**Kick-off: automatic detuned capacitor bank cabinet**

Factories on 440 V, 50 Hz supplies pay for the reactive power that their motors draw. Many also run drives that distort the supply from the fifth harmonic up. They need a floor-standing cabinet that switches capacitors in and out by itself and doesn't resonate with those harmonics.

Targets:
- At least 425 kvar at 440 V, adjusted in steps no coarser than 30 kvar.
- Losses of at most 6 W per kvar. Full output in a 40 °C room.
- Within 950 mm wide, 650 mm deep and 2,400 mm high. At most 700 kg.
- Moved by a pallet truck with forks 540 mm over their outsides and 85 mm high when lowered.
- Withstands 25 kA for 1 s at its supply terminals.
- IP30 when shut. Live parts out of a finger's reach with the door open.
- A failed capacitor or reactor is exchanged from the front, with the cabinet left in place.
- To IEC 61439 and IEC 61921.

It must accept:
- From below, two single-core 240 mm² cables per phase and one for earth, each 25 mm over the sheath with M12 lugs. The site crimps the lugs before the cables go in.
- A four-core 2.5 mm² cable for the site's 5 A current signal and an alarm.
- A standard 144 mm panel instrument in the door, cut-out 138 to 139 mm.
- Fuse links of size NH00, which sites stock.

We plan 200 a year at a middle price: buyers compare quotes, but a bank that trips in summer costs us the next order. Isolation is the site's own breaker upstream.

We have the usual shop of a switchgear builder: machining, assembly and wiring, sheet metal, welding, coating, coil winding and copper work. Suppliers offer castings, mouldings, extrusions, pressings, printed parts, circuit boards and catalogue electrical gear.

---

**Dividing the kvar**

The bank has to stay below the fifth harmonic, 250 Hz. A series reactor of 7 % of the capacitor's reactance tunes a step to 50/√0.07 = 189 Hz. A 14 % reactor would also guard against the third, but it lifts the capacitor voltage to 440/0.86 = 512 V, almost the whole rating of a 525 V can. With 7 % the cans see 440/0.93 = 473 V, so I take 7 %.

A can of 3 × 127 µF then gives about 25 kvar with its reactor. Nineteen equal steps would need 19 contactors and 57 fuses. One step of 25 kvar and nine of 50 give the same 19 levels with 10 contactors and 30 fuses. Total output is 475 kvar and 623 A. A large step draws 65.6 A and gets 100 A fuses, which leaves room for harmonic current. The small one draws 32.8 A and gets 50 A.

**Getting a reactor out from the front**

Fixed shelves would bury the reactors behind the cans. I put everything on sliding trays instead. One step per tray at a pitch of 280 mm would need 2,800 mm for ten trays, over the height limit. Two steps per tray make five trays, 1,400 mm, with room below for the cables and above for fans.

From front to rear a tray carries busbars, a plate with fuses and contactors, cans, then reactors. The pitch follows from the reactor: its tie bolts' heads end 250 mm above the tray's underside, and the next tray's bearers hang down to 257 mm. Drawn 290 mm to its stops, a tray brings its cans clear of the tray above, so a can lifts straight out. Only the top right one must first move to the empty place beside it, clear of the stay that holds the door open. For a reactor the tray goes on to a lift table. I estimate 90 kg loaded, so this is no hand lift.

Continuous busbars would tie the trays together. Each tray therefore has its own three bars, 40 × 10 copper, and removable fishplates bridge the 40 mm between bar ends. Nuts pressed into the bars' backs let one socket do every fishplate and supply joint from the front. The load is 623/400 = 1.6 A/mm² over the full section.

The fault of 25 kA has a peak of 52.5 kA. At 60 mm centres the middle bar feels 2×10⁻⁷ × 0.866 × 52,500² / 0.06 = 8 kN per metre. Insulating combs at most 146 mm apart then bear about 1.2 kN each.

**Reactors that stay quiet**

Each large reactor has three legs, 45 × 70 mm, with 30 turns of 12.5 × 2.5 copper. Flux density is 0.93 mH × 65.6 A × √2 / (30 × 0.00315 m²) = 0.91 T, and current density is 2.1 A/mm². At that flux a gap pulses with B²A/2µ₀, about 1.0 kN. Four stainless M6 tie bolts at 4 N m give roughly 3.3 kN each, so 4.4 kN per leg, and the gaps stay closed. The bolts stand between the coils and go round the yokes, where they link no flux.

**2,400 W in a 40 °C room**

I estimate 2,400 W of losses. Held to about 10 K, that needs some 770 m³/h of air at this temperature. The outlets in door, sides, back and roof come to about 0.08 m² before their screens, so the air must leave at 2.7 m/s or more. The draught of a warm column 1.5 m high is only 0.5 Pa, good for about 1 m/s, so vents alone lose. Four fans sit on a deck over the reactors, with the space above as exhaust plenum. I expect 760 m³/h and about 10 K. Flanges on the tray rails and unslotted guards in front of the trays steer air up through openings beside cans and coils. One thermostat starts the fans at 35 °C; another drops all steps at 55 °C.

Visible slots are 4 mm wide, so perforated screens with 2.2 mm slits lie behind them. The back and floor have 2.2 mm slits directly. That keeps out the 2.5 mm probe of IP30.

**Frame, door and cable entry**

At 200 a year I want no press tools for the cabinet's sheet metal. The frame is 2 mm steel, cut, folded and welded; door, roof and panels are folded pans of 1.5 mm; all are powder coated. A bolted profile frame would save welding but add joints to earth and square up. Trays and rack are galvanised sheet, which needs no paint and earths through its screws. The trays' front screws sit in slots that take up the welded frame's width error.

The sill's lower edge is 88 mm up, 3 mm over the forks. The feet stand 688 mm apart. The earth gland hangs lower, but 13 mm to the side of the forks.

The door turns 107° on three pivots set into its edge, and that edge is cut shallow so the trays pass it. The controller sits in a 138.4 mm square cut-out.

Supply cables arrive with lugs on, and a lug won't pass an M40 gland. I split the aluminium gland plate along the row of glands: with the front strip off, each cable comes up complete and is laid in. The earth cable stands alone in an M50 gland, whose hole passes its lug.

**Made and bought**

Busbars and fishplates are sawn and drilled from flat bar. The combs, 2,000 a year and all alike, justify a mould. Core laminations are stamped. Cans, fuse bases, contactors, fans, thermostats, insulators and glands are bought.

Assembly runs: weld and coat; fit cable entry, rack, earth bar and incoming bars; build and wire trays on the bench; slide them in from the bottom up and bolt the fishplates; fan deck; shrouds and guards; door; panels and roof. Supply cables follow on site.

**Check against the brief**

- Output: met, 475 kvar against 425, in levels of 25 against 30. Switching by itself is to be tested once the controller has its software.
- Resonance: met by design at 189 Hz, under the fifth's 250 Hz; each reactor's inductance is to be measured.
- Losses: estimated 5.1 W/kvar, to be tested.
- 40 °C room: to be tested. Exhaust should be near 50 °C, only 5 K under the trip. Below about 520 m³/h the bank could trip, so side and back vents must stay free; whether sites can grant that is still to be asked of the buyer. Before release the fans' flow through trays and screens must be worked out, and the thermostat's tolerance set against those 5 K.
- Size: met, 822 × 551 × 2,131 mm over screw heads, within 950 × 650 × 2,400 mm.
- Mass: estimated 600 kg, to be weighed.
- Pallet truck: met as drawn, 688 mm between the feet for 540 mm of forks, but with only 3 mm in height. The sill and the lower rear rail, whose edge is as low, need a height tolerance that keeps the frame's welding error inside that.
- 25 kA for 1 s: to be tested.
- IP30 and finger safety: to be tested. With a tray's guard off for a fuse change, a shroud still covers the unfused parts. The rule is to isolate upstream and wait five minutes first. A rule can be forgotten, so the shroud also keeps a finger off the links on the fuses' load side. Flat wings would leave the outer links' edges bare, 6 mm above and below the contactors. The wings' ends therefore fold back beside the contactors, and from there brims turn in above and below the links, to 3 mm from the plate behind. Brims on the wings' long edges would close the same gaps, but in the flat sheet they would overlap the shroud's flanks by about 22 mm. The widest gap left is about 7 mm, too narrow for the 12 mm test finger to reach a link. How warm the links then run has to be tested.
- Front exchange: met, as drawn cans stand 19 mm in front of the tray above and reactors come out with their tray, though fishplates must come off, so the whole bank is down meanwhile.
- Cables, instrument and fuses: met, with M40 glands and one M50 for the 25 mm cables, M12 joints for their lugs, an M20 gland and four 4 mm² terminals for the signal cable, 138.4 mm for a cut-out of 138 to 139 mm, and NH00 bases.
- IEC 61439 and 61921: to be tested.
- Price: not costed; parts and hours have to be priced before release.

One more trade-off: a reactor's thermal switch simply opens its contactor's coil circuit. The controller has no input for it and must infer the fault from missing kvar. That saves ten signal wires but puts the burden on software still to be written.

design.py (build123d, millimetres) builds the pieces and their assembly, and ends with product, the parts list, where each made piece names the folder of its shop programs. Its other words: bodies: what moves as one, the first standing still; joins: how the copies of a body hold; joints: a tree, each at 0 in the pose drawn; after: joints that move first; holds_by: the pair that keeps a setting, or hand, or load; stops: copies that meet at the end of a range; loops: pins that close a linkage; followers: pushed along until they touch; cables: drawn only; order: each copy with the way it comes from, and how far; show: about six seconds of the product at work; along: threaded on before the wire is fixed; yearly: how many are made in a year; spec: the ratings, loads, sizes and flows of such a product; drives: what moves each axis; tools: tool points with their payload; harnesses: wires and cables with their ends, holds and runs, cut to length. Part 1 of 5:

FILE: design.py
"""Automatic detuned capacitor bank, 475 kvar at 440 V, 50 Hz: ten steps on five trays in a sheet steel cabinet."""
import math
from itertools import pairwise
from statistics import fmean

from build123d import *


UP, DOWN, FRONT, BACK, LEFT, RIGHT = (0, 0, 1), (0, 0, -1), (0, -1, 0), (0, 1, 0), (-1, 0, 0), (1, 0, 0)
SIDES = ((-1, LEFT), (1, RIGHT))
CUT = Mode.SUBTRACT

# Sheet thicknesses; a bend's inside radius is one thickness, unless it is listed
SKIN, FRAME, RACK, SCREEN = 1.5, 2, 2.5, 0.8
BEND_RADII = {SKIN: 2}

# ISO 261 coarse threads, and the hole for an M6 clinch nut
PITCHES, TAP_DRILLS, CLINCH_HOLE = {4: 0.7, 5: 0.8, 6: 1, 8: 1.25, 12: 1.75}, {4: 3.3, 5: 4.2, 6: 5, 8: 6.8, 12: 10.2}, 8.7

# ISO 273 clearance holes, and the close hole on whose rim a shoulder screw seats
CLEAR, SHOULDER_HOLE = {3: 3.4, 4: 4.5, 5: 5.5, 6: 6.6, 8: 9, 12: 13.5}, 8.2

# Frame; y = 0 is the face of the door
WIDTH, DEPTH, HEIGHT = 800, 520, 2120
HALF = WIDTH / 2
ROOF_RIM, ROOF_DEPTH, EAVE = 30, 550, 20
FRAME_TOP, ROOF_Y = HEIGHT - ROOF_RIM, ROOF_DEPTH / 2 - EAVE
POST_FACE, POST_SIDE = 19, 112
POST_LIP, REBATE, STOP_FLANGE, JAMB_FLANGE = 11, 24, 15, 20
FOOT_WIDTH, FOOT_HEIGHT, FOOT_HOLE = 56, 88, (47.5, 43)
SILL_TOP, HEAD_UNDER = 150, 2050
MIDDLE = (SILL_TOP + HEAD_UNDER) / 2
RAIL_HEIGHT, RAIL_FLANGE, SKIRT_HEIGHT = 60, 20, 170
FOOT_PLATE, ANCHOR_AT, ANCHOR_HOLE = (FOOT_WIDTH - FRAME, 70, 6), (36, 50), 14  # from a post's inner corner
ACCESS_HOLE, ACCESS_HOLES = 32, [(s * (HALF - FRAME - ANCHOR_AT[0]), DEPTH - FRAME - ANCHOR_AT[1]) for s in (-1, 1)]
SPAN_X, SPAN_Y = WIDTH - 2 * FOOT_WIDTH, DEPTH - POST_SIDE - FOOT_WIDTH
SPAN_MIDDLE = POST_SIDE + SPAN_Y / 2
FLOOR_UNDER, FLOOR_RIM, SKIRT_TOE = 100, 20, 16  # the gland plate's fittings end above the sill's lower edge, clear of a pallet truck
FLOOR_TOP = FLOOR_UNDER + FRAME
INCOMER_BRACKET, INCOMER_ARCH, INCOMER_CHEEK, GUSSET_TIP, GUARD_TAB = (410, 272), (330, 150), 80, 20, 30
LIFT_BLOCK, LIFT_HOLE, LIFT_THREAD, LIFT_CHAMFER, LIFT_YS = (40, 25, 85), 28, 30, 2, (60, 492)
LIFT_RAIL_LENGTH, LIFT_RAIL_TOP = 752, 2100

# Vents
SLOT, COLUMN_PITCH, ROW_PITCH = (33, 4), 50, 10
COLUMNS = [COLUMN_PITCH * (k - 6.5) for k in range(14)]
UPPER_COLUMNS, UPPER_ROWS, UPPER_BANDS = COLUMNS[:8], 8, (1860, 1965)
TALL_COLUMNS, TALL_ROWS = COLUMNS[:4] + COLUMNS[10:], 22
SHORT_COLUMNS, SHORT_ROWS, LOWEST_ROW = COLUMNS[4:10], 5, 212
ROOF_SLOTS, ROOF_SLOT_PITCH = 66, 9.5
ROOF_SLOT = (18, 4)  # ends short of the bend
SIDE_SLOTS, SIDE_SLOT_PITCH, SIDE_SLOT_ANGLE = 28, 12.5, 135
SIDE_VENTS, SIDE_ROW_PITCH = (-835, 835), 56  # inlet and outlet, from the panel's middle; two rows each
SLIT, STEEL_SLIT, STEEL_ROW = 2.2, 80, 6  # IP30
SCREEN_SLIT, SCREEN_COLUMN, SLIT_PITCH = 20, 23, 4  # stock perforation
UPPER_SCREEN_RIM, LOWER_SCREEN_RIM, PLUNGER_NOTCH = (33, 57), (23, 14), (24, 14)
SIDE_SCREEN, SIDE_SCREEN_FIELD, ROOF_SCREEN_FIELD, EAVE_FIELD, COLUMN_SLITS = (384, 104), (16, 6), (27, 5), (33, 4, 11), 8
FLOOR_VENT, BACK_INLET, BACK_OUTLET = (7, 100, 36, 375), (7, 95, 33, 260), (7, 95, 33, 1928)  # columns, their pitch, rows, their middle

# Side and back panels
PANEL_PROUD = 7
PANEL_HOLE, PANEL_SPACER = 6, (16, CLEAR[6], PANEL_PROUD - SKIN)  # across, bore, long
SIDE_PANEL, SIDE_Y = (430, HEAD_UNDER - SILL_TOP), 290
SIDE_SCREW_U, SIDE_SCREW_VS = 190, (-920, 0, 920)
SIDE_SCREWS = [(s * SIDE_SCREW_U, v) for s in (-1, 1) for v in SIDE_SCREW_VS]
BACK_PANEL, BACK_SCREW_U, BACK_SCREW_VS = (WIDTH - 2 * FRAME, 1970), 358, (-930, -310, 310, 930)
BACK_Z = FRAME_TOP - BACK_PANEL[1] / 2
BACK_SCREWS = [(s * BACK_SCREW_U, v) for s in (-1, 1) for v in BACK_SCREW_VS]
PANEL_BONDS = [(SIDE_SCREW_U, 0), (-SIDE_SCREW_U, 0), BACK_SCREWS[2]]  # the screw that earths the left, right and back panel

# Door
DOOR_GAP, DOOR_SIDE_GAP, DOOR_DEPTH, DOOR_SWING = 3, 4.5, 20, 107
DOOR_WIDTH, DOOR_HEIGHT = WIDTH - 2 * (POST_FACE + DOOR_SIDE_GAP), HEAD_UNDER - SILL_TOP - 2 * DOOR_GAP
PIVOT_X, PIVOT_Y = (DOOR_WIDTH - DOOR_DEPTH) / 2, DOOR_DEPTH / 2
PIVOT_D, PIVOT_HOLE, PIVOT_THREAD, PIVOT_SHOULDER = 10, 11, (8, 13), 30  # ISO 7379
HEEL, HEEL_RELIEF, HEEL_END = 16, 8, 50
PIVOT_BLOCK, PIVOT_BUSH = (30, 2 * (PIVOT_Y - FRAME), 16), (DOOR_DEPTH - 2 * SKIN, PIVOT_D + 0.3, 20)
PIVOTS = [(SILL_TOP, UP), (HEAD_UNDER, DOWN), (1175, UP)]  # seats; the middle one stands where a drawn tray has no gear
HINGE_EYE, HINGE_NECK, HINGE_ARM, HINGE_THICK = 15, (-9.5, -2.5), (8, 16), 10  # the neck's sides from the pivot; the arm's depth at both ends
STILE_XS, STILE_HIGH, STILE_LENGTH, STILE_NOTCH = (341, 351, 372), 16.5, DOOR_HEIGHT - 8, (12, 110, 40)  # flange, web, foot; deep, long, past a seat
STIFFENER_X, STIFFENER_LENGTH, STIFFENER_BRIM, STIFFENER_CROWN = 260, 1280, 64, 30
STOP_STRIP = (10, 1860, 6)  # foam, which the locked door squeezes by a third
LOCK_X, LOCK_D, LOCK_TURN, LOCK_SQUARE = -337, 28, 90, 8
LOCK_HOLE = (22.5, 20.2)  # standard quarter-turn lock hole: across, and between its flats
LOCK_GRIP, CAM_REACH, CAM_HALF, CAM_THICK, CAM_RAMP, CAM_TIP = REBATE + FRAME, 45, 10, 4, (7, 2.5), 12
BAFFLE_FOOT, BAFFLE_GAP, DOOR_BAFFLE_Z, DOOR_BAFFLE_LENGTH, SWITCH_ROOM = 20, 2, 1801, 680, 5
STAY_AT, STAY_LENGTH, STAY_WIDE, STAY_THICK, STAY_SLOT_Y, STAY_PIVOT, STAY_SHOULDER = (125, 62), 400, 30, 4, 24, 10, 20
STAY_WASHER, THRUST_WASHER = (8.4, 24, 2), (10.5, 16, DOOR_GAP)  # bore, across, thick
STAY_SPRING, STAY_SPRING_FITTED = (1.4, 14, 2.5, 20), STAY_SHOULDER - 2 * THRUST_WASHER[2] - SKIN  # wire, across, coils, free: 50 N
POST_STUD, DOOR_STUD, STUD_COLLAR = (HALF - FRAME, 60, 1995), (331, SKIN, 1850), 2  # earth studs
LOOM_BRACKET_AT, LOOM_BRACKET, DOOR_TIES = (320, SKIN, 1810), (76, 82, 18, 34), [(62, 17, FRONT), (16, 70, UP)]

# Controller; its z points out of the door. IEC 61554: bezel 144, cut-out 138
CONTROLLER_X, CONTROLLER_Z = 216, 1890
BEZEL, BEZEL_PROUD, BEZEL_RIM, BEZEL_BAR_Y, FOIL = 144, 6, 3, -42, 0.5
CUTOUT, CASE, CASE_ROOM, CASE_WALL, CASE_FRONT, COVER = 138.4, 137, 133, 2, 3, 136
BEZEL_WALL, BEZEL_HOLLOW, FOIL_EDGE = 1.8, 4.2, 0.4
WINDOW, WINDOW_THICK, LAMP_D = (40, 18), 1, 3.2
LAMPS = [(-57, 26), *[(8.25 * (k - 5.5), 26) for k in range(12)], (25, -7), (-50, -28), (-50, -35), (-25, -28), (-25, -35), (25, -28), (50, -28)]
KEYS, KEY_D, KEY_TRAVEL = [(25 * k, -54) for k in range(-2, 3)], 13, 0.3
KEY_HIGH, KEY_WALL, KEY_PLAY = 4.9, 1.2, 0.4
BOARD, BOARD_CORNER, BOARD_THICK, PILLAR, COVER_BOSS, DISPLAY_TOP = 130, 2, 1.6, 35, 5, -6
BOARD_HOLES = [(x, y) for x in (-60, 60) for y in (-42, 42)]
LAMP_HOLE, LINK_AT = 2.8, (56, -14)
HEADER_Y, HEADER_PITCH, OUTPUTS = 54, 5.08, 12  # two outputs are spare, for a further tray
OUTPUT_NETS = ["NS", "COM", *[f"STEP{n + 1}" for n in range(OUTPUTS)], "AL1", "AL2"]  # NS is the neutral of the trip input
INPUT_NETS = ["CL", "N", "", "FL2", "", "FL3", "", "CTK", "CTL"]
LINK_NETS = ["+5V", "GND", "MOSI", "SCK", "LATCH", "ENABLE", "TRIP", "USENSE", "VMID", "ISENSE"]
DISPLAY_UNDER = DISPLAY_TOP - BOARD_THICK
RELAY_UNDER = DISPLAY_UNDER - PILLAR - BOARD_THICK
CASE_BACK = RELAY_UNDER - COVER_BOSS
CLAMP_SEAT, CLAMP_WINDOW, CLAMP_HIGH, CLAMP_SCREW_X = -30, (12.4, 12), 10, 75

# Rack
BAY, BAYS, FIRST_LEVEL = 280, 5, 400
LEVELS = [FIRST_LEVEL + BAY * k for k in range(BAYS + 1)]
TRAY_LEVELS, DECK_LEVEL, INCOMER_LEVEL = LEVELS[:-1], LEVELS[-1], FIRST_LEVEL - BAY
RACK_X, UPRIGHT_YS, UPRIGHT_TOP = 366, (60, 497), 1930
UPRIGHT_LIP, UPRIGHT_WEB, FRAME_HOLE, FRAME_HOLES, FRAME_PITCH = -12, 18, 7, 72, 25  # cabinet frame pitch
AIR_BLOCK, AIR_BLOCK_Z = (28, 50, 42), DECK_LEVEL + 4
UPRIGHT_X, UPRIGHT_SCREW_ZS = (HALF - FRAME + RACK_X) / 2, (300, MIDDLE, 1900)
COLLARS = {FRAME: {4: 1.5, 5: 2, 6: 2.1, 8: 2.4}, RACK: {6: 2.4, 8: 2.8}}  # drawn for threads, by sheet and size
TIE_HOLE, TIE_SPAN = 5.5, 16  # pairs of holes for cable ties
RAIL_SHELF, RAIL_EAR, RAIL_BOLT_Z, RAIL_TAB_X, RAIL_TAB, RAIL_RELIEF = 50, 45, 33, 9, 28, 5
RAIL_LIP, RAIL_LIP_Z, RAIL_LIP_YS, RAIL_BAFFLE_END, RAIL_END = 14, 21.5, (78, 160), 461, 509
STOP_TAB, STOP_Y, STOP_X = 30, 98, RACK_X - RAIL_SHELF - 2 * RACK  # a tray stops 290 out, its cans clear of the tray above
TRAY_HALF, TRAY_FRONT, TRAY_REAR, TRAY_RIM, TRAY_APRON, RIM_LEAD = 361.5, 46, 516, 20, 23, 8
TRAY_SCREW_XS, APRON_HOLE_Z, CAN_HOLE, REACTOR_HOLE = (-346, -326, 326, 346), -15, 13, 8
APRON_SLOT = (11, CLEAR[6])  # takes up 5 either way in the welded frame's width
BAR_WINDOW, FLUE, FLUES, FLUE_PITCH, WINDOW_RADIUS = (186, 64), (100, 54), 5, 125, 6
COIL_FLUE, COIL_FLUE_PITCH, CAN_FLUE, CAN_FLUE_YS = (56, 38), 64, 44, (194, 302)
AIR_SLOT, AIR_SLOTS, AIR_SLOT_PITCH, AIR_SLOT_X, AIR_SLOT_Y = (26, 8), 15, 13, 218, 131  # no finger passes, and they lie behind the incoming bars
BEARER, BEARER_NOTCH, SLING_HOLE, SLING_AT = (616, 64, TRAY_APRON), 12, 16, (26, 46)
GUARD_THICK, GUARD_LOW_X, GUARD_HIGH_X, GUARD_OVER_SILL = 3, 250, 150, 85
GUARD_EAR, GUARD_NOTCH, GUARD_CORNER, INCOMER_GUARD_HALF, GUARD_FLANGE, GUARD_FLANGE_Z = (30, 20), (34, 24), (92, 24), 357.5, 24, 63
GUARD_TAB_SCREWS = [(s * 345, GUARD_OVER_SILL) for s in (-1, 1)]
GUARD_SCREWS = [(-GUARD_LOW_X, 0), (GUARD_LOW_X, 0), (-GUARD_HIGH_X, BAY), (GUARD_HIGH_X, BAY)]
GUARD_HOLE, GUARD_SLOT, GUARD_SLOTS, GUARD_SLOT_PITCH, GUARD_VENT_ROWS = 6, (80, 8), 33, 20, (122, 216)
DUCT, DUCT_WALL, DUCT_Y, DUCT_FOOT, DUCT_SCREW_Z = (40, 25, 1620), 1.5, 140, 280, 11
DUCT_SCREWS = [(0, LEVELS[k] + DUCT_SCREW_Z - DUCT_FOOT) for k in (0, 2, 5)]

# Busbars: 40 x 10 at 60 centres, DIN 43673 bar ends; heights count from a tray's underside
PHASE_XS, BAR_WIDE, BAR_THICK, BAR_LENGTH, BAR_FRONT = (-60, 0, 60), 40, 10, 240, 95
BAR_HOLE, BAR_END, BAR_HOLE_PITCH = 13.5, 20, 40
PRESS_NUT, NUT_SEAT, NUT_GRIP = (30, 10, 3), (17, 3.5), 0.08  # across, high, shank; its seat across and deep; interference
GEAR_Y, GEAR_Z, GEAR_HALF, GEAR_TOP, GEAR_FOOT, GEAR_LIP, CHEEK = 168, 132, 330, 226, 20, 14, 80
SIGHT_SLOT, SIGHT_AT = (105, 24), (170, 201)
BAR_BACK, BAR_TOP = BAR_FRONT + BAR_THICK, GEAR_Z + BAR_LENGTH / 2
JOINT_Z, JOINT_SPAN = GEAR_Z + BAY / 2, BAY - BAR_LENGTH + 2 * BAR_END
CONTROL_TAP_Z = TRAY_LEVELS[-1] + BAR_TOP - BAR_END
COMB_LENGTH, COMB_THICK, COMB_CAP, COMB_HOLE, COMB_BOLT_X, COMB_ZS = 210, 14, 25, CLEAR[6], 95, (GEAR_Z - 67, GEAR_Z + 67)
COMB_ARCH, COMB_POCKET, COMB_POCKETS, COMB_POCKET_PITCH, COMB_POCKET_Y = (150, 60), (26, 22), 5, 31, 16.5
CROSS_LINK, FUSE_LINK, TAP_HOLE, COMB_PEG = (20, 10), (12, 3), CLEAR[8], (8.6, 8)
SHROUD_THICK, SHROUD_HALF, SHROUD_BACK, SHROUD_ZS, SHROUD_THREAD = 2, 92, GEAR_Y - 3, (6, 254), 12
SHROUD_LIP_Y, SHROUD_HORN_Y, SHROUD_WING, FUSE_WINDOW = 52, GEAR_Y + 28, (209.5, 97), (81, 97)  # horns reach over the gear plate, wings over the fuse bases
CONTACTOR_GAP = (207, 37)  # where the wings stop short of a contactor, and half the height of that gap
SHIELD_HALF, SHIELD_FOOT, SHIELD_FOOT_YS, SHIELD_TIE = 97, 20, (78, 146), (-84, -13.5)

# Fuses and contactors. IEC 60269 NH00: blades 6 x 15, 78.5 over them, clips 56.5 +- 1.5 apart, M8 terminals at 100
FUSE_X, FUSE_PITCH, FUSE_TERMINAL, TERMINAL_HEIGHT, BLADE_SEAT = 141, 33, 50, 28, 43
BLADE, CLIP_GAP, CLIP_COVER = (78.5, 6, 15), 58, (56.5, 79, 64)  # the covers: between them, over them, high
POLES = (-1, 0, 1)
BASE_SCREWS, DEVICE_FOOT = [(-12.5, -FUSE_PITCH), (12.5, FUSE_PITCH)], 6
CONTACTOR_X, CONTACTOR_LENGTH, CONTACTOR_PITCH, CONTACTOR_MOUTH, FUNNEL, STROKE = 266, 114, 24, 66, 4, 6
CONTACTOR_SCREWS, COIL_AMPS = [(-45, -42), (45, 42)], 0.1
COIL_MOUTH, SOCKET_AT, SOCKET_WINDOW, SOCKET_FRONT, SOCKET_REAR = (50, 30), (305, 200), (13, 11), 10, 14
LINK_Y = GEAR_Y - TERMINAL_HEIGHT
TAP_SPACER = (CROSS_LINK[0], TAP_HOLE, LINK_Y - CROSS_LINK[1] - BAR_BACK)  # across, bore, long

# Capacitors, on an M12 stud
CAN_D, CAN_HEIGHT, CAN_XS, CAN_Y, CAN_PITCH, CAN_MOUTH_Z, CAN_BLOCK = 136, 190, (234, 78), 247, 15, 207, (48, 36, 32)

# Reactors, 7 %: 0.93 mH with 30 turns on a stack of 70, 1.86 mH with 55 turns on a stack of 40, each within 3 %
REACTOR_X, REACTOR_FRONT, STACK, SMALL_STACK = 165, 405, 70, 40
WINDING, SMALL_WINDING, COIL_VOLTS = (30, (12.5, 2.5), 65.6), (55, (7.1, 2.5), 32.8), 19.1  # turns, strip, amps
LEG, LEG_BLOCK, AIR_GAP, CORE_LIFT, LAMINATION = 45, 63, 1.5, 12, 0.5
LEG_XS, YOKE_LENGTH = (-2 * LEG, 0, 2 * LEG), 5 * LEG
GAP_ZS = [CORE_LIFT + LEG + k * (LEG_BLOCK + AIR_GAP) for k in range(3)]
YOKE_ZS, COIL_Z = (CORE_LIFT + LEG / 2, GAP_ZS[2] + AIR_GAP + LEG / 2), GAP_ZS[1] + AIR_GAP / 2
YOKE_BOLTS = [(x, YOKE_ZS[0]) for x in LEG_XS[::2]]
CLAMP_THICK, STRAP, CLAMP_FOOT, FOOT_BOLT_X, FOOT_BOLT_OUT = 2.5, 36, 30, 115, 25
YOKE_HOLE, BUSH_COLLAR, YOKE_BOLT_OVER = 10.5, (22, 3), 30
CORE_TOP, STRAP_TOP = YOKE_ZS[1] + LEG / 2, YOKE_ZS[1] - 8
PLATE_THICK, PLATE_ARM, PLATE_END, TIE_BOLT_OUT, TIE_BOLT_LENGTH = 10, 25, 10, 17.5, 240  # four M6 at 4 N m press each leg with 4.4 kN; a gap pulls with 1 kN
FORMER_PLAY, FORMER_WALL, FORMER_RADIUS, FORMER_HEIGHT, COIL_BUILD, COIL_HEIGHT = 0.2, 1.8, 3, 126, 13, 110
CUSHION, CUSHION_RIM = 2, 5  # squeezed by a quarter
FORMER_Z = GAP_ZS[0] + AIR_GAP + FORMER_HEIGHT / 2
BANDAGE, LEAD_LAP = 1, 12
COIL_OUT = CLAMP_THICK + FORMER_PLAY + FORMER_WALL + COIL_BUILD + BANDAGE
FLAG_WIDE, FLAG_THICK, FLAG_ROOT, FLAG_RISE, FLAG_REACH, FLAG_HOLE, FLAG_BORE = 20, 4, 5, 75, 36, 24, 8.4
THERMAL_SWITCH = (8, 16, 5)  # on top of the middle coil
THERMAL_AT = (REACTOR_X + LEG / 2 + FORMER_PLAY + FORMER_WALL + COIL_BUILD / 2, REACTOR_FRONT + THERMAL_SWITCH[1] / 2, FRAME + COIL_Z + COIL_HEIGHT / 2)
FOOT_BOLT_XS = [s * REACTOR_X + t * FOOT_BOLT_X for s in (-1, 1) for t in (-1, 1)]
FOOT_BOLT_YS = (REACTOR_FRONT - FOOT_BOLT_OUT, REACTOR_FRONT + SMALL_STACK + FOOT_BOLT_OUT, REACTOR_FRONT + STACK + FOOT_BOLT_OUT)
BEARER_HOLE = (STACK - SMALL_STACK) / 2
BEARER_YS = (FOOT_BOLT_YS[0] - BEARER_HOLE, FOOT_BOLT_YS[2] - BEARER_HOLE)
COIL_FLUE_XS = [0, *[s * REACTOR_X + pole * COIL_FLUE_PITCH for s in (-1, 1) for pole in POLES]]

# Steps as (level, side): nine of 50 kvar, the last of 25 kvar
STEPS = [(z, side) for z in TRAY_LEVELS for side in (-1, 1)]
LARGE_STEPS, AMPS = len(STEPS) - 1, 623

# Power wires: their lane beside the gear plate, and each phase's free length on from contactor (k), tie (t), reactor (r) and can (c)
WIRE_LANE_X, TIE_BAR_X, TIE_BAR_Y, TIE_BAR, TIE_SLOT = 354, 349, 275, (20, 180, 28), (6, 12)
LARGE_WIRES = {"k": (198, 198, 198), "t": (168, 252, 341), "r": (84, 129, 204), "c": (248, 200, 152)}
SMALL_WIRES = {"k": (201, 201, 201), "t": (171, 255, 344), "r": (84, 135, 210)}
TAP_WIRE_LENGTHS = ((180, 188), (199, 180), (239, 181))

# Cable entry and earth bar: one row of glands, each straight under its lug
SUPPLY_D, LUG_BARREL, LUG_PALM, LUG_REACH = 25, 29, 7.5, 92  # 240 mm2 in a DIN 46235 lug
GLAND_Y, GLAND_PITCH, GLAND_PLATE, GLAND_OPENING = BAR_FRONT - LUG_BARREL / 2, 90, (650, 104, 3), (626, 72)
GLAND_HIGH, GLAND_THREAD, GLAND_HOLE, GLAND_BOND = 42, 12, 40.3, (290, 0)
GLAND_XS = [GLAND_PITCH * (k - 2.5) for k in range(6)]
SIGNAL_GLAND, SIGNAL_GLAND_HIGH, SIGNAL_D, CABLE_TAIL_Z = (-290, 0), 27, 9.6, FOOT_HEIGHT
GLAND_STRIP, STRIP_PLAY, GLAND_SCREW_Y = 6 * GLAND_PITCH, 0.5, 44
GLAND_SCREWS = [(s * x, t * GLAND_SCREW_Y) for x, t in ((2 * GLAND_PITCH, 1), (300, -1), (2 * GLAND_PITCH, -1)) for s in (-1, 1)]  # the last two hold the strip
SUPPLY_Z, MIDDLE_DROP = INCOMER_LEVEL + BAR_TOP - BAR_END, 60  # the middle phase's bar lies lower
SUPPLY_LUGS = [(x, SUPPLY_Z - MIDDLE_DROP * (abs(x) < GLAND_PITCH)) for x in GLAND_XS]
INSULATOR, INSULATOR_THREAD, OUTER_INSULATOR_XS, MIDDLE_INSULATOR_X = (32, 36, 60), (10, 16), (97, 180), 82  # across, flats, high; stud, insert
INSULATORS = [(s * x, z) for s in (-1, 1) for x, z in [*[(x, SUPPLY_Z) for x in OUTER_INSULATOR_XS], (MIDDLE_INSULATOR_X, SUPPLY_Z - MIDDLE_DROP)]]
INCOMER_Y = BAR_BACK + INSULATOR[2]
EARTH_BAR, EARTH_Z, EARTH_X, EARTH_BOND_X, EARTH_BOLT_PITCH = (50, 5), 345, 315, 250, 30
EARTH_BOSS, EARTH_BOSS_XS, BOSS_THREAD = (25, 25), (-140, 140), 16
EARTH_FRONT = INCOMER_Y + FRAME + EARTH_BOSS[1]
EARTH_GLAND, EARTH_GLAND_HOLE = (EARTH_X, EARTH_FRONT - LUG_BARREL / 2), 50.3  # passes the crimped lug; its gland hangs below, beside the forks' way

# Fan deck and control gear
DECK_TOP = DECK_LEVEL + FRAME
STAY_Z = DECK_TOP + STAY_WASHER[2]
FANS, FAN_HEIGHT, FAN_BORE, FAN_SCREWS = [(160 * (k - 1.5), 415) for k in range(4)], 38, 144, [(0, -81), (0, 81)]
FAN_SIZE, FAN_HUB, FAN_BLADES, FAN_FLANGE = (172, 150), 62, 5, 4
BLADE_ROWS = ((24, 30, 46, 0), (72, 60, 24, 10))  # radius, chord, pitch angle, sweep
GUARD_WIRE, GUARD_RINGS, GUARD_RING_PITCH = 2, 8, 7.5
TRANSFORMER_AT, TRANSFORMER_SCREWS = (220, 200), [(x, y) for x in (-45, 45) for y in (-55, 55)]
EI_CORE, EI_STACK, TRANSFORMER_FOOT, TRANSFORMER_ROW, TRANSFORMER_PITCH = 120, 66, 2, 44, 12  # EI 120
CONTROL_X, CONTROL_Y, CONTROL_TOP, CONTROL_RAIL_Z, CONTROL_RAIL_LENGTH, CONTROL_RAIL_SCREWS = -150, 170, 165, 95, 300, (-137.5, 137.5)
DIN_WIDE, DIN_DEEP, MODULE = 35, 7.5, 18  # IEC 60715 top-hat rail, and a pole of a device on it
HOLDER_X, BREAKER_X, EARTH_TERMINAL_XS = -110, -60, (57, 50.8)
THERMOSTATS, THERMOSTAT = [(-200, CAN_Y), (-156, CAN_Y)], (24, 26, 20, 10)  # over the top tray's cans; flats, high, stem, terminals' pitch
TERMINAL_NETS, TERMINAL_PITCH, END_STOP = ("N", "N", "N", "COM", "CL", "AL1", "AL2", "CTK", "CTL"), 6.2, (8, 44, 30)
TERMINAL_XS, PLAIN_TERMINALS = [77 + TERMINAL_PITCH * k for k in range(len(TERMINAL_NETS))], TERMINAL_NETS.index("CTK")
HOLDER, BREAKER_CASE, TERMINAL, DEVICE_MOUTH = (3 * MODULE, 82, 44, 3), (2 * MODULE, 86, 44, 2), (6, 48, 40, 1), 19  # wide, high, deep, poles
LOOM_Y, FAN_LOOM_Y, LOOM_X, FAN_PLUG, TRANSFORMER_TOP = CONTROL_Y - DIN_DEEP - DEVICE_MOUTH, 295, 35, (48, -82, 18), 112
GROMMET_AT, GROMMET_HOLE = (CONTROL_X + HOLDER_X, 115), 25
DECK_TIES = [(-80, LOOM_Y, RIGHT), (0, LOOM_Y, RIGHT), (LOOM_X, 235, BACK), (-110, FAN_LOOM_Y, LEFT), (205, FAN_LOOM_Y, RIGHT), (-285, LOOM_Y, RIGHT)]
TAP_TIE, SIGNAL_TIES = (-160, GROMMET_AT[1], LEFT), [(-255, 75, RIGHT), (-125, 75, RIGHT)]
BRACKET_TIE_XS, BRACKET_TIE_Y, BRACKET_FOOT, LOOM_POST = (150, 30, -55, -150), 20, 45, (318, 135)
LOOM_BRIDGE, BRIDGE_FOOT, BRIDGE_X, BRIDGE_TIE_XS = (220, 32), 22, 185, (50, -50)
TOGGLE_AXIS, TOGGLE_THROW = 58, 60
SWITCH_X, SWITCH_Y, SWITCH_WIDE, SWITCH_HEIGHT, SWITCH_SCREWS = -308, 30.5, 22, 18, [(0, 31), (0, 43)]
SWITCH_TRAVEL, SWITCH_SPARE = 6, 2.5  # the shut door leaves so much of the travel unused
SWITCH_RANGE = [-SWITCH_SPARE, SWITCH_TRAVEL - SWITCH_SPARE]


# ---------------------------------------------------------------- features

def at(x=0, y=0, z=0, facing=UP):
    """A place whose own z points the given way; on upright faces its own y points up."""
    across = {BACK: LEFT, LEFT: FRONT, RIGHT: BACK}.get(facing, RIGHT)
    return Plane((x, y, z), x_dir=across, z_dir=facing).location


def spread(count, pitch, middle=0):
    return [middle + pitch * (k - (count - 1) / 2) for k in range(count)]


def grid(us, vs):
    return [(u, v) for u in us for v in vs]


def block(x0, x1, y0, y1, z0, z1, mode=Mode.ADD):
    with Locations(((x0 + x1) / 2, (y0 + y1) / 2, (z0 + z1) / 2)):
        Box(abs(x1 - x0), abs(y1 - y0), abs(z1 - z0), mode=mode)


def pads(wide, high, z0, z1, points=((0, 0),), mode=Mode.ADD):
    with Locations(*[(x, y, (z0 + z1) / 2) for x, y in points]):
        Box(wide, high, abs(z1 - z0), mode=mode)


def rounds(d, z0, z1, points=((0, 0),), mode=Mode.ADD):
    with Locations(*[(x, y, (z0 + z1) / 2) for x, y in points]):
        Cylinder(d / 2, abs(z1 - z0), mode=mode)


def along(axis, section, start, end, mode=Mode.ADD):
    """Extrudes a section drawn in (y, z), (x, z) or (x, y) along x, y or z."""
    plane, way = {"x": (Plane.YZ.offset(start), RIGHT), "y": (Plane.XZ.offset(-start), BACK), "z": (Plane.XY.offset(start), UP)}[axis]
    extrude(plane * section, amount=end - start, dir=way, mode=mode)


def drafted(section, z0, z1, angle=1, mode=Mode.ADD):
    """Extrudes a section from z0 to z1, narrowing by a mould's draft."""
    extrude(Plane.XY.offset(z0) * section, amount=z1 - z0, taper=angle, mode=mode)


def blind_thread(d, x, top, deep):
    """A tapped hole down from the top, drilled three pitches deeper."""
    r, floor = TAP_DRILLS[d] / 2, top - deep - 3 * PITCHES[d]
    tip = floor - r * math.tan(math.radians(20))
    section = outline((0, tip), (r, floor), (r, top - deep), (d / 2, top - deep), (d / 2, top), (0, top))
    revolve(Pos(x, 0, 0) * (Plane.XZ * section), Axis((x, 0, 0), UP), mode=CUT)


def collared(axis, d, points, face, back):
    """Tapped holes through sheet from its face to its back, each in a collar drawn out of the back."""
    rim = back + math.copysign(COLLARS[abs(back - face)][d], back - face)
    along(axis, circles(d + abs(back - face), points), *sorted((back, rim)))
    along(axis, circles(d, points), *sorted((face, rim)), CUT)


def nut_seats(points):
    """Seats for press nuts, drilled into a bar's back."""
    r, deep = NUT_SEAT[0] / 2, NUT_SEAT[1]
    section = outline((0, 0), (r, 0), (r, deep), (0, deep + r * math.tan(math.radians(31))))
    for x, y in points:
        revolve(Pos(x, y, 0) * (Plane.XZ * section), Axis((x, y, 0), UP), mode=CUT)


def outline(*corners):
    with BuildSketch() as sketch:
        Polygon(*corners, align=None)
    return sketch.sketch


def circles(d, points=((0, 0),)):
    with BuildSketch() as sketch:
        with Locations(*points):
            Circle(d / 2)
    return sketch.sketch


def windows(wide, high, points=((0, 0),), radius=0):
    with BuildSketch() as sketch:
        with Locations(*points):
            if radius:
                RectangleRounded(wide, high, radius)
            else:
                Rectangle(wide, high)
    return sketch.sketch


def slots(size, points, angle=0):
    with BuildSketch() as sketch:
        with Locations(*points):
            SlotOverall(*size, rotation=angle)
    return sketch.sketch


def slit_fields(*fields):
    """Fields of vent slits in steel sheet."""
    return windows(STEEL_SLIT, SLIT, [p for columns, pitch, rows, middle in fields for p in grid(spread(columns, pitch), spread(rows, STEEL_ROW, middle))])


def screen_field(columns, rows, *middles):
    return grid(spread(columns, SCREEN_COLUMN), [v for middle in middles for v in spread(rows, SLIT_PITCH, middle)])


def perforated(blank, points, angle=0):
    """Stock sheet is perforated all over; it is drawn so only where the air passes."""
    slit = Wire.make_rect(SCREEN_SLIT, SLIT)
    return Face(blank.face().outer_wire(), [Pos(u, v) * Rot(0, 0, angle) * slit for u, v in points])


def hexagon(flats):
    with BuildSketch() as sketch:
        RegularPolygon(flats / 2, 6, major_radius=False)
    return sketch.sketch


def flatted(d, flats):
    """A circle with two flats, left and right."""
    with BuildSketch() as sketch:
        Circle(d / 2)
        Rectangle(flats, d + 1, mode=Mode.INTERSECT)
    return sketch.sketch


def folded(t, *corners):
    """The section of sheet folded square at each corner; the metal lies to the left of the way."""
    face, radius = [Vector(*corner) for corner in corners], BEND_RADII.get(t, t)
    lefts = [Vector(UP).cross(b - a).normalized() * t for a, b in pairwise(face)]
    other = [face[0] + lefts[0], *[p + m + n for p, m, n in zip(face[1:], lefts, lefts[1:])], face[-1] + lefts[-1]]
    with BuildSketch() as sketch:
        Polygon(*face, *other[::-1], align=None)
        for p, q, m, n in zip(face[1:], other[1:], lefts, lefts[1:]):
            outer, inner = (p, q) if m.cross(n).Z > 0 else (q, p)
            fillet(sketch.vertices().sort_by_distance(outer)[0], radius + t)
            fillet(sketch.vertices().sort_by_distance(inner)[0], radius)
    return sketch.sketch


def pan(wide, high, deep):
    """A skin panel with its face on z = 0 and four flanges toward -z that lap at the corners."""
    x, y, bend, lap = wide / 2, high / 2, BEND_RADII[SKIN] + SKIN, SKIN + 0.2
    along("y", folded(SKIN, (x, -deep), (x, 0), (-x, 0), (-x, -deep)), bend - y, y - bend)
    along("x", folded(SKIN, (y, -deep), (y, 0), (-y, 0), (-y, -deep)), bend - x, x - bend)
    pads(SKIN, high, -deep, -bend, grid(spread(2, wide - SKIN), [0]))
    pads(wide - 2 * lap, SKIN, -deep, -bend, grid([0], spread(2, high - SKIN)))


def mirrored(piece, plane=Plane.YZ):
    with BuildPart() as part:
        mirror(piece, about=plane)
    return part.part


# ---------------------------------------------------------------- welded frame

def make_left_front_post():
    """Its lip is folded in beside the door; above and below the door it stays flat, and so forms the foot."""
    corner = ((0, POST_SIDE), (0, 0))
    with BuildPart() as part:
        along("z", folded(FRAME, *corner, (POST_FACE - 2 * FRAME, 0)), 0, FRAME_TOP)
        along("z", folded(FRAME, *corner, (FOOT_WIDTH, 0)), 0, SILL_TOP)
        along("z", folded(FRAME, *corner, (FOOT_WIDTH, 0)), HEAD_UNDER, FRAME_TOP)
        along("z", folded(FRAME, *corner, (POST_FACE, 0), (POST_FACE, POST_LIP)), SILL_TOP + FRAME, HEAD_UNDER - FRAME)
        along("y", circles(CLINCH_HOLE, [FOOT_HOLE]), 0, FRAME, CUT)
        along("x", circles(CLEAR[6], grid(UPRIGHT_YS[:1], UPRIGHT_SCREW_ZS)), 0, FRAME, CUT)
        collared("x", 5, [(SIDE_Y - SIDE_SCREW_U, MIDDLE + v) for v in SIDE_SCREW_VS], 0, FRAME)
    return part.part


def make_right_front_post():
    return mirrored(make_left_front_post())


def make_door_jamb():  # the door shuts on it, and the lock's cam turns behind it
    half = (HEAD_UNDER - SILL_TOP) / 2 - FRAME
    with BuildPart() as part:
        along("z", folded(FRAME, (FRAME, JAMB_FLANGE), (FRAME, 0), (POST_FACE + STOP_FLANGE, 0)), -half, half)
    return part.part


def make_left_rear_post():
    with BuildPart() as part:
        along("z", folded(FRAME, (FOOT_WIDTH, 0), (0, 0), (0, -FOOT_WIDTH)), 0, FRAME_TOP)
        along("x", circles(CLEAR[6], grid([UPRIGHT_YS[1] - DEPTH], UPRIGHT_SCREW_ZS)), 0, FRAME, CUT)
        collared("x", 5, [(SIDE_Y + SIDE_SCREW_U - DEPTH, MIDDLE + v) for v in SIDE_SCREW_VS], 0, FRAME)
        collared("y", 5, [(HALF - BACK_SCREW_U, BACK_Z + v) for v in BACK_SCREW_VS], 0, -FRAME)
    return part.part


def make_right_rear_post():
    return mirrored(make_left_rear_post())


def door_rail(high):
    """A rail under z = 0 with the door's rebate on top; its ears run on behind the posts' flat ends."""
    stop, reach = ((REBATE, STOP_FLANGE), (REBATE, 0)), HALF - POST_FACE
    with BuildPart() as part:
        along("x", folded(FRAME, *stop, (0, 0), (0, -high), (REBATE, -high)), -SPAN_X / 2, SPAN_X / 2)
        along("x", folded(FRAME, *stop, (2 * FRAME, 0)), STOP_FLANGE + FRAME - reach, reach - STOP_FLANGE - FRAME)
        block(-reach, reach, 2 * FRAME, REBATE - FRAME, -FRAME, 0)
        pads(STOP_FLANGE, 2 * FRAME, -FRAME, 0, grid(spread(2, 2 * reach - STOP_FLANGE), [REBATE]))  # under the jambs' ends
        rounds(SHOULDER_HOLE, -FRAME, 0, [(PIVOT_X, PIVOT_Y)], CUT)
    return part.part


def make_sill():
    return door_rail(SILL_TOP - FOOT_HEIGHT)


def make_head_rail():
    return mirrored(door_rail(FRAME_TOP - HEAD_UNDER), Plane.XY)


def make_skirt():
    with BuildPart() as part:
        along("y", folded(FRAME, (RAIL_FLANGE, SKIRT_HEIGHT), (0, SKIRT_HEIGHT), (0, 0), (FOOT_WIDTH, 0)), -SPAN_Y / 2, SPAN_Y / 2)
        for end in (-SPAN_Y / 2, SPAN_Y / 2):
            along("z", outline((SKIRT_TOE, end), (FOOT_WIDTH, end), (FOOT_WIDTH, 0.4 * end)), 0, FRAME, CUT)
    return part.part


def make_foot_plate():  # fills a post's corner, clear of the skirt's toe, and takes an M12 floor anchor
    wide, long, thick = FOOT_PLATE
    with BuildPart() as part:
        along("z", outline((FRAME, 0), (wide, 0), (wide, long), (SKIRT_TOE + 8, long), (SKIRT_TOE, wide - 1), (0, wide - 1), (0, FRAME)), -thick / 2, thick / 2)
        rounds(ANCHOR_HOLE, -thick / 2, thick / 2, [ANCHOR_AT], CUT)
    return part.part


def rail_channel():
    return folded(FRAME, (RAIL_FLANGE, 0), (0, 0), (0, -RAIL_HEIGHT), (RAIL_FLANGE, -RAIL_HEIGHT))


def make_side_rail():
    with BuildPart() as part:
        along("y", rail_channel(), -SPAN_Y / 2, SPAN_Y / 2)
    return part.part


def make_rear_rail():
    with BuildPart() as part:
        along("x", folded(FRAME, (0, -RAIL_HEIGHT), (0, 0), (-RAIL_FLANGE, 0)), -SPAN_X / 2, SPAN_X / 2)
    return part.part


def make_floor_pan():  # fills the frame from sill to rear rail; its corners are welded shut
    x, front, rear, bend = HALF - FRAME, FRAME, DEPTH - FRAME, 2 * FRAME
    with BuildPart() as part:
        along("y", folded(FRAME, (-x, FLOOR_RIM), (-x, 0), (x, 0), (x, FLOOR_RIM)), front + bend, rear - bend)
        along("x", folded(FRAME, (front, FLOOR_RIM), (front, 0), (rear, 0), (rear, FLOOR_RIM)), bend - x, x - bend)
        pads(FRAME, rear - front - bend, bend, FLOOR_RIM, grid(spread(2, 2 * x - FRAME), [DEPTH / 2]))
        along("z", windows(*GLAND_OPENING, [(0, GLAND_Y)]), 0, FRAME, CUT)
        rounds(EARTH_GLAND_HOLE, 0, FRAME, [EARTH_GLAND], CUT)
        rounds(ACCESS_HOLE, 0, FRAME, ACCESS_HOLES, CUT)  # a socket goes down to the rear anchors; the front ones are reached under the sill
        collared("z", 5, [(u, GLAND_Y + v) for u, v in GLAND_SCREWS], FRAME, 0)
        along("z", slit_fields(FLOOR_VENT), 0, FRAME, CUT)
    return part.part


def make_incomer_bracket():  # carries the incoming bars and the earth bar; a gland spanner swings through its arch
    (wide, top), (arch, spring), bend = INCOMER_BRACKET, INCOMER_ARCH, 2 * FRAME
    x = wide / 2
    with BuildPart() as part:
        along("z", folded(FRAME, (-x, INCOMER_CHEEK), (-x, 0), (x, 0), (x, INCOMER_CHEEK)), 0, top - bend)
        along("x", folded(FRAME, (GUSSET_TIP, top), (0, top), (0, spring)), bend - x, x - bend)
        block(-x, x, GUSSET_TIP, INCOMER_CHEEK, EARTH_Z - FLOOR_TOP - EARTH_BAR[0] / 2 - 5, top, CUT)
        block(-arch / 2, arch / 2, 0, FRAME, 0, spring, CUT)
        collared("y", 8, [(u, z - FLOOR_TOP) for u, z in INSULATORS], 0, FRAME)
    return part.part


def make_guard_tab():
    screw = INCOMER_LEVEL + APRON_HOLE_Z + GUARD_OVER_SILL - FLOOR_TOP
    with BuildPart() as part:
        along("x", folded(FRAME, (0, screw + 12), (0, 0), (GUARD_TAB, 0)), -GUARD_TAB / 2, GUARD_TAB / 2)
        collared("y", 5, [(0, screw)], 0, FRAME)
    return part.part


def make_lifting_block():  # takes a roof bolt, or an M12 eye bolt for lifting
    wide, thick, high = LIFT_BLOCK
    with BuildPart() as part:
        block(0, wide, -thick / 2, thick / 2, -high, 0)
        chamfer(part.edges().group_by(Axis.Z)[-1].sort_by(Axis.X)[0], LIFT_CHAMFER)
        blind_thread(12, LIFT_HOLE, 0, LIFT_THREAD)
    return part.part


def make_lifting_rail():  # ties two lifting blocks, so that the slings can't bend the posts' tops
    with BuildPart() as part:
        along("x", rail_channel(), -LIFT_RAIL_LENGTH / 2, LIFT_RAIL_LENGTH / 2)
    return part.part


def make_pivot_block():
    with BuildPart() as part:
        pads(*PIVOT_BLOCK[:2], -PIVOT_BLOCK[2], 0)
        Hole(PIVOT_THREAD[0] / 2)
    return part.part


def make_hinge_lug():  # hooks round the jamb, and is welded to both its legs in line with the pivot blocks
    (inner, outer), (near, far) = HINGE_NECK, HINGE_ARM
    edge, wall, back = HALF - POST_FACE - STOP_FLANGE - PIVOT_X, HALF - 2 * FRAME - PIVOT_X, REBATE + FRAME - PIVOT_Y
    with BuildPart() as part:
        with BuildSketch():
            Circle(HINGE_EYE / 2)
            Polygon((inner, 0), (outer, inner - outer), (outer, back - 2 * FRAME), (edge, back - FRAME), (edge, back), (wall - FRAME, back),
                    (wall, back + FRAME), (wall, back + far), (edge, back + near), (inner, back + near), align=None)
        extrude(amount=-HINGE_THICK)
        Hole(PIVOT_THREAD[0] / 2)
    return part.part


def make_earth_boss():
    across, long = EARTH_BOSS
    with BuildPart() as part:
        rounds(across, 0, long)
        blind_thread(8, 0, long, BOSS_THREAD)
    return part.part


# ---------------------------------------------------------------- skin

def make_roof():
    with BuildPart() as part:
        pan(WIDTH, ROOF_DEPTH, ROOF_RIM)
        vents = slots(ROOF_SLOT, grid(spread(ROOF_SLOTS, ROOF_SLOT_PITCH), [-ROOF_RIM / 2]), 90)
        along("y", vents, -ROOF_DEPTH / 2, SKIN - ROOF_DEPTH / 2, CUT)
        rounds(CLEAR[12], -SKIN, 0, grid(spread(2, WIDTH - 2 * (FRAME + LIFT_HOLE)), [y - ROOF_Y for y in LIFT_YS]), CUT)
    return part.part


def make_side_panel():
    with BuildPart() as part:
        pan(*SIDE_PANEL, PANEL_PROUD)
        rows = [v for middle in SIDE_VENTS for v in spread(2, SIDE_ROW_PITCH, middle)]
        along("z", slots(SLOT, grid(spread(SIDE_SLOTS, SIDE_SLOT_PITCH), rows), SIDE_SLOT_ANGLE), -SKIN, 0, CUT)
        rounds(PANEL_HOLE, -SKIN, 0, SIDE_SCREWS, CUT)
    return part.part


def make_back_panel():  # air comes in under the lowest tray and leaves over the fan deck
    with BuildPart() as part:
        pan(*BACK_PANEL, PANEL_PROUD)
        rounds(PANEL_HOLE, -SKIN, 0, BACK_SCREWS, CUT)
        along("z", Pos(0, -BACK_Z) * slit_fields(BACK_INLET, BACK_OUTLET), -SKIN, 0, CUT)
    return part.part


def make_panel_spacer():
    across, bore, long = PANEL_SPACER
    with BuildPart() as part:
        rounds(across, 0, long)
        Hole(bore / 2)
    return part.part

def make_door():
    lowest, bush = LOWEST_ROW - MIDDLE, PIVOTS[2][0] + DOOR_GAP + SKIN - MIDDLE
    vents = grid(UPPER_COLUMNS, [v for z in UPPER_BANDS for v in spread(UPPER_ROWS, ROW_PITCH, z - MIDDLE)])
    vents += grid(TALL_COLUMNS, [lowest + ROW_PITCH * k for k in range(TALL_ROWS)])
    vents += grid(SHORT_COLUMNS, [lowest + ROW_PITCH * k for k in range(SHORT_ROWS)])
    with BuildPart() as part:
        pan(DOOR_WIDTH, DOOR_HEIGHT, DOOR_DEPTH)
        heel = outline((PIVOT_X + 3, -DOOR_DEPTH), (DOOR_WIDTH / 2, -DOOR_DEPTH), (DOOR_WIDTH / 2, -HEEL), (PIVOT_X + 7, -HEEL))
        along("y", heel, -DOOR_HEIGHT / 2, DOOR_HEIGHT / 2, CUT)  # the hinge side is shallower, to swing past the post
        for ends in ((HEEL_END - DOOR_HEIGHT / 2, bush), (bush + PIVOT_BUSH[2], DOOR_HEIGHT / 2 - HEEL_END)):
            block(DOOR_WIDTH / 2 - SKIN, DOOR_WIDTH / 2, *ends, -HEEL, -HEEL_RELIEF, CUT)  # the trays slide out past it
        along("y", circles(PIVOT_HOLE, [(PIVOT_X, -PIVOT_Y)]), -DOOR_HEIGHT / 2, DOOR_HEIGHT / 2, CUT)
        pads(CUTOUT, CUTOUT, -SKIN, 0, [(CONTROLLER_X, CONTROLLER_Z - MIDDLE)], CUT)
        along("z", Pos(LOCK_X, 0) * flatted(*LOCK_HOLE), -SKIN, 0, CUT)
        along("z", slots(SLOT, vents), -SKIN, 0, CUT)
    return part.part


def make_door_stiffener():
    brim, crown, high = STIFFENER_BRIM / 2, STIFFENER_CROWN / 2, DOOR_DEPTH - 2 * SKIN
    with BuildPart() as part:
        hat = folded(SKIN, (-brim, 0), (-crown, 0), (-crown, high), (crown, high), (crown, 0), (brim, 0))
        along("y", hat, -STIFFENER_LENGTH / 2, STIFFENER_LENGTH / 2)
    return part.part


def make_hinge_stile():  # stiffens the door's shallow edge from end to end; its foot is notched for the pivots
    (flange, web, foot), (deep, long, past) = STILE_XS, STILE_NOTCH
    with BuildPart() as part:
        along("z", folded(FRAME, (foot, FRAME), (web, FRAME), (web, STILE_HIGH), (flange, STILE_HIGH)), -STILE_LENGTH / 2, STILE_LENGTH / 2)
        along("y", windows(2 * deep, long, [(foot, z + way[2] * past - MIDDLE) for z, way in PIVOTS]), 0, FRAME, CUT)
    return part.part


def make_loom_bracket():  # the controller's loom is tied to it
    reach, high, foot, tip = LOOM_BRACKET
    with BuildPart() as part:
        along("z", folded(SKIN, (-foot, 0), (SKIN, 0), (SKIN, reach)), 0, high)
        along("x", outline((reach, tip), (reach, high), (tip, high)), 0, SKIN, CUT)
        along("x", circles(TIE_HOLE, [(y + s * way[2], z + s * way[1]) for y, z, way in DOOR_TIES for s in (-5, 5)]), 0, SKIN, CUT)
    return part.part


def make_pivot_bush():
    across, bore, long = PIVOT_BUSH
    with BuildPart() as part:
        rounds(across, 0, long)
        chamfer(part.edges().filter_by(GeomType.CIRCLE), BEND_RADII[SKIN])
        Hole(bore / 2)
    return part.part


def cam_blank():
    with BuildPart() as part:
        along("z", windows(CAM_REACH + CAM_HALF, 2 * CAM_HALF, [((CAM_HALF - CAM_REACH) / 2, 0)], 6), 0, CAM_THICK)
        pads(LOCK_SQUARE + 0.2, LOCK_SQUARE + 0.2, 0, CAM_THICK, mode=CUT)
    return part.part


def make_lock_cam():
    run, fall = CAM_RAMP
    with BuildPart() as part:
        add(cam_blank())
        for s in (-1, 1):  # lead-ins that draw the door shut
            ramp = outline((s * (CAM_HALF - run), CAM_THICK), (s * CAM_HALF, CAM_THICK), (s * CAM_HALF, CAM_THICK - fall))
            along("x", ramp, -CAM_REACH, CAM_HALF, CUT)
        tip = outline((CAM_TIP - CAM_REACH, CAM_THICK), (-CAM_REACH, CAM_THICK), (-CAM_REACH, CAM_THICK - fall))
        along("y", tip, -CAM_HALF, CAM_HALF, CUT)  # the tip goes behind the jamb first
    return part.part


def column_slits(columns, rows, *middles):
    count = math.ceil((rows - 1) * ROW_PITCH / SCREEN_COLUMN)
    return grid([u for x in columns for u in spread(COLUMN_SLITS, SLIT_PITCH, x)], [v for middle in middles for v in spread(count, SCREEN_COLUMN, middle)])


def make_upper_door_screen():
    band, (side, end), (wide, deep) = UPPER_BANDS[1] - UPPER_BANDS[0], UPPER_SCREEN_RIM, PLUNGER_NOTCH
    blank = windows(UPPER_COLUMNS[-1] - UPPER_COLUMNS[0] + 2 * side, band + 2 * end, [(fmean(UPPER_COLUMNS), band / 2)])
    blank -= windows(wide, 2 * deep, [(SWITCH_X, -end)])  # the door switch's plunger bears on the door here
    with BuildPart() as part:
        along("z", perforated(blank, column_slits(UPPER_COLUMNS, UPPER_ROWS, SLOT[1], band), 90), 0, SCREEN)
    return part.part


def make_lower_door_screen():
    tall, short, (side, end) = (TALL_ROWS - 1) * ROW_PITCH, (SHORT_ROWS - 1) * ROW_PITCH, LOWER_SCREEN_RIM
    blank = windows(2 * (COLUMNS[-1] + side), tall + 2 * end, [(0, tall / 2)])
    with BuildPart() as part:
        along("z", perforated(blank, column_slits(TALL_COLUMNS, TALL_ROWS, tall / 2) + column_slits(SHORT_COLUMNS, SHORT_ROWS, short / 2), 90), 0, SCREEN)
    return part.part


def make_side_screen():
    with BuildPart() as part:
        along("z", perforated(windows(*SIDE_SCREEN), screen_field(*SIDE_SCREEN_FIELD, *spread(2, SIDE_ROW_PITCH))), 0, SCREEN)
    return part.part


def make_roof_screen():  # lies behind the roof's slots and closes the eave
    with BuildPart() as part:
        along("x", folded(SCREEN, (0, ROOF_RIM - 3.5), (0, 0), (EAVE + 5, 0)), 2 * SKIN - HALF, HALF - 2 * SKIN)
        along("y", windows(SCREEN_SLIT, SLIT, screen_field(*ROOF_SCREEN_FIELD, ROOF_RIM / 2)), 0, SCREEN, CUT)
        along("z", windows(SCREEN_SLIT, SLIT, screen_field(*EAVE_FIELD)), 0, SCREEN, CUT)
    return part.part


def strip(long, wide, thick):
    with BuildPart() as part:
        pads(long, wide, 0, thick)
    return part.part


def make_door_stop_strip():
    return strip(*STOP_STRIP)


def stay_pose(door_angle):
    """How far along the door the stay's pin stands, as x when shut, and the stay's heading."""
    pivot = Vector(PIVOT_X, PIVOT_Y)
    root = pivot + (Vector(*STAY_AT) - pivot).rotate(Axis.Z, -door_angle)
    lean = math.asin((root.Y - STAY_SLOT_Y) / STAY_LENGTH)
    return round(root.X - STAY_LENGTH * math.cos(lean), 1), 180 + door_angle + math.degrees(lean)


def make_door_baffle():  # keeps the fans' exhaust from turning back; the stay's pin runs in its slot, whose end stops the open door
    wide, shut, stop = PIVOT_D + 0.4, stay_pose(0)[0] - PIVOT_D, stay_pose(DOOR_SWING)[0] + PIVOT_D / 2
    with BuildPart() as part:
        along("x", folded(SKIN, (-BAFFLE_FOOT, 0), (0, 0), (0, TRAY_FRONT - SKIN - BAFFLE_GAP)), -DOOR_BAFFLE_LENGTH / 2, DOOR_BAFFLE_LENGTH / 2)
        along("y", slots((stop - shut, wide), [(-(shut + stop) / 2, STAY_SLOT_Y - SKIN)]), -SKIN, 0, CUT)
        block(*spread(2, SWITCH_WIDE + 2 * SWITCH_ROOM, -SWITCH_X), -SKIN, 0, SWITCH_Y - SWITCH_ROOM - SKIN, TRAY_FRONT, CUT)  # passes the door switch at any height
    return part.part


def make_door_stay():
    with BuildPart() as part:
        along("z", slots((STAY_LENGTH + STAY_WIDE, STAY_WIDE), [(STAY_LENGTH / 2, 0)]), 0, STAY_THICK)
        rounds(PIVOT_D + 0.3, 0, STAY_THICK, mode=CUT)
        rounds(SHOULDER_HOLE, 0, STAY_THICK, [(STAY_LENGTH, 0)], CUT)
    return part.part


def make_stay_spring():  # squeezes the baffle between two washers, so that the door stays where it is left
    wire, across, *_ = STAY_SPRING
    return ring(across - 2 * wire, across, 0, STAY_SPRING_FITTED)


# ---------------------------------------------------------------- controller

def level_edges(part, z):
    return part.edges().filter_by(Plane.XY).filter_by_position(Axis.Z, z - 0.1, z + 0.1)


def foil_field(upper):
    """The bezel's recess above or below its cross bar."""
    edge = BEZEL / 2 - BEZEL_RIM
    low, high = (BEZEL_BAR_Y + 1, edge) if upper else (-edge, BEZEL_BAR_Y - 1)
    return 2 * edge, high - low, [(0, (low + high) / 2)]


def clamp_window():
    return windows(*CLAMP_WINDOW, [(0, CLAMP_SEAT + CLAMP_WINDOW[1] / 2)], 1)
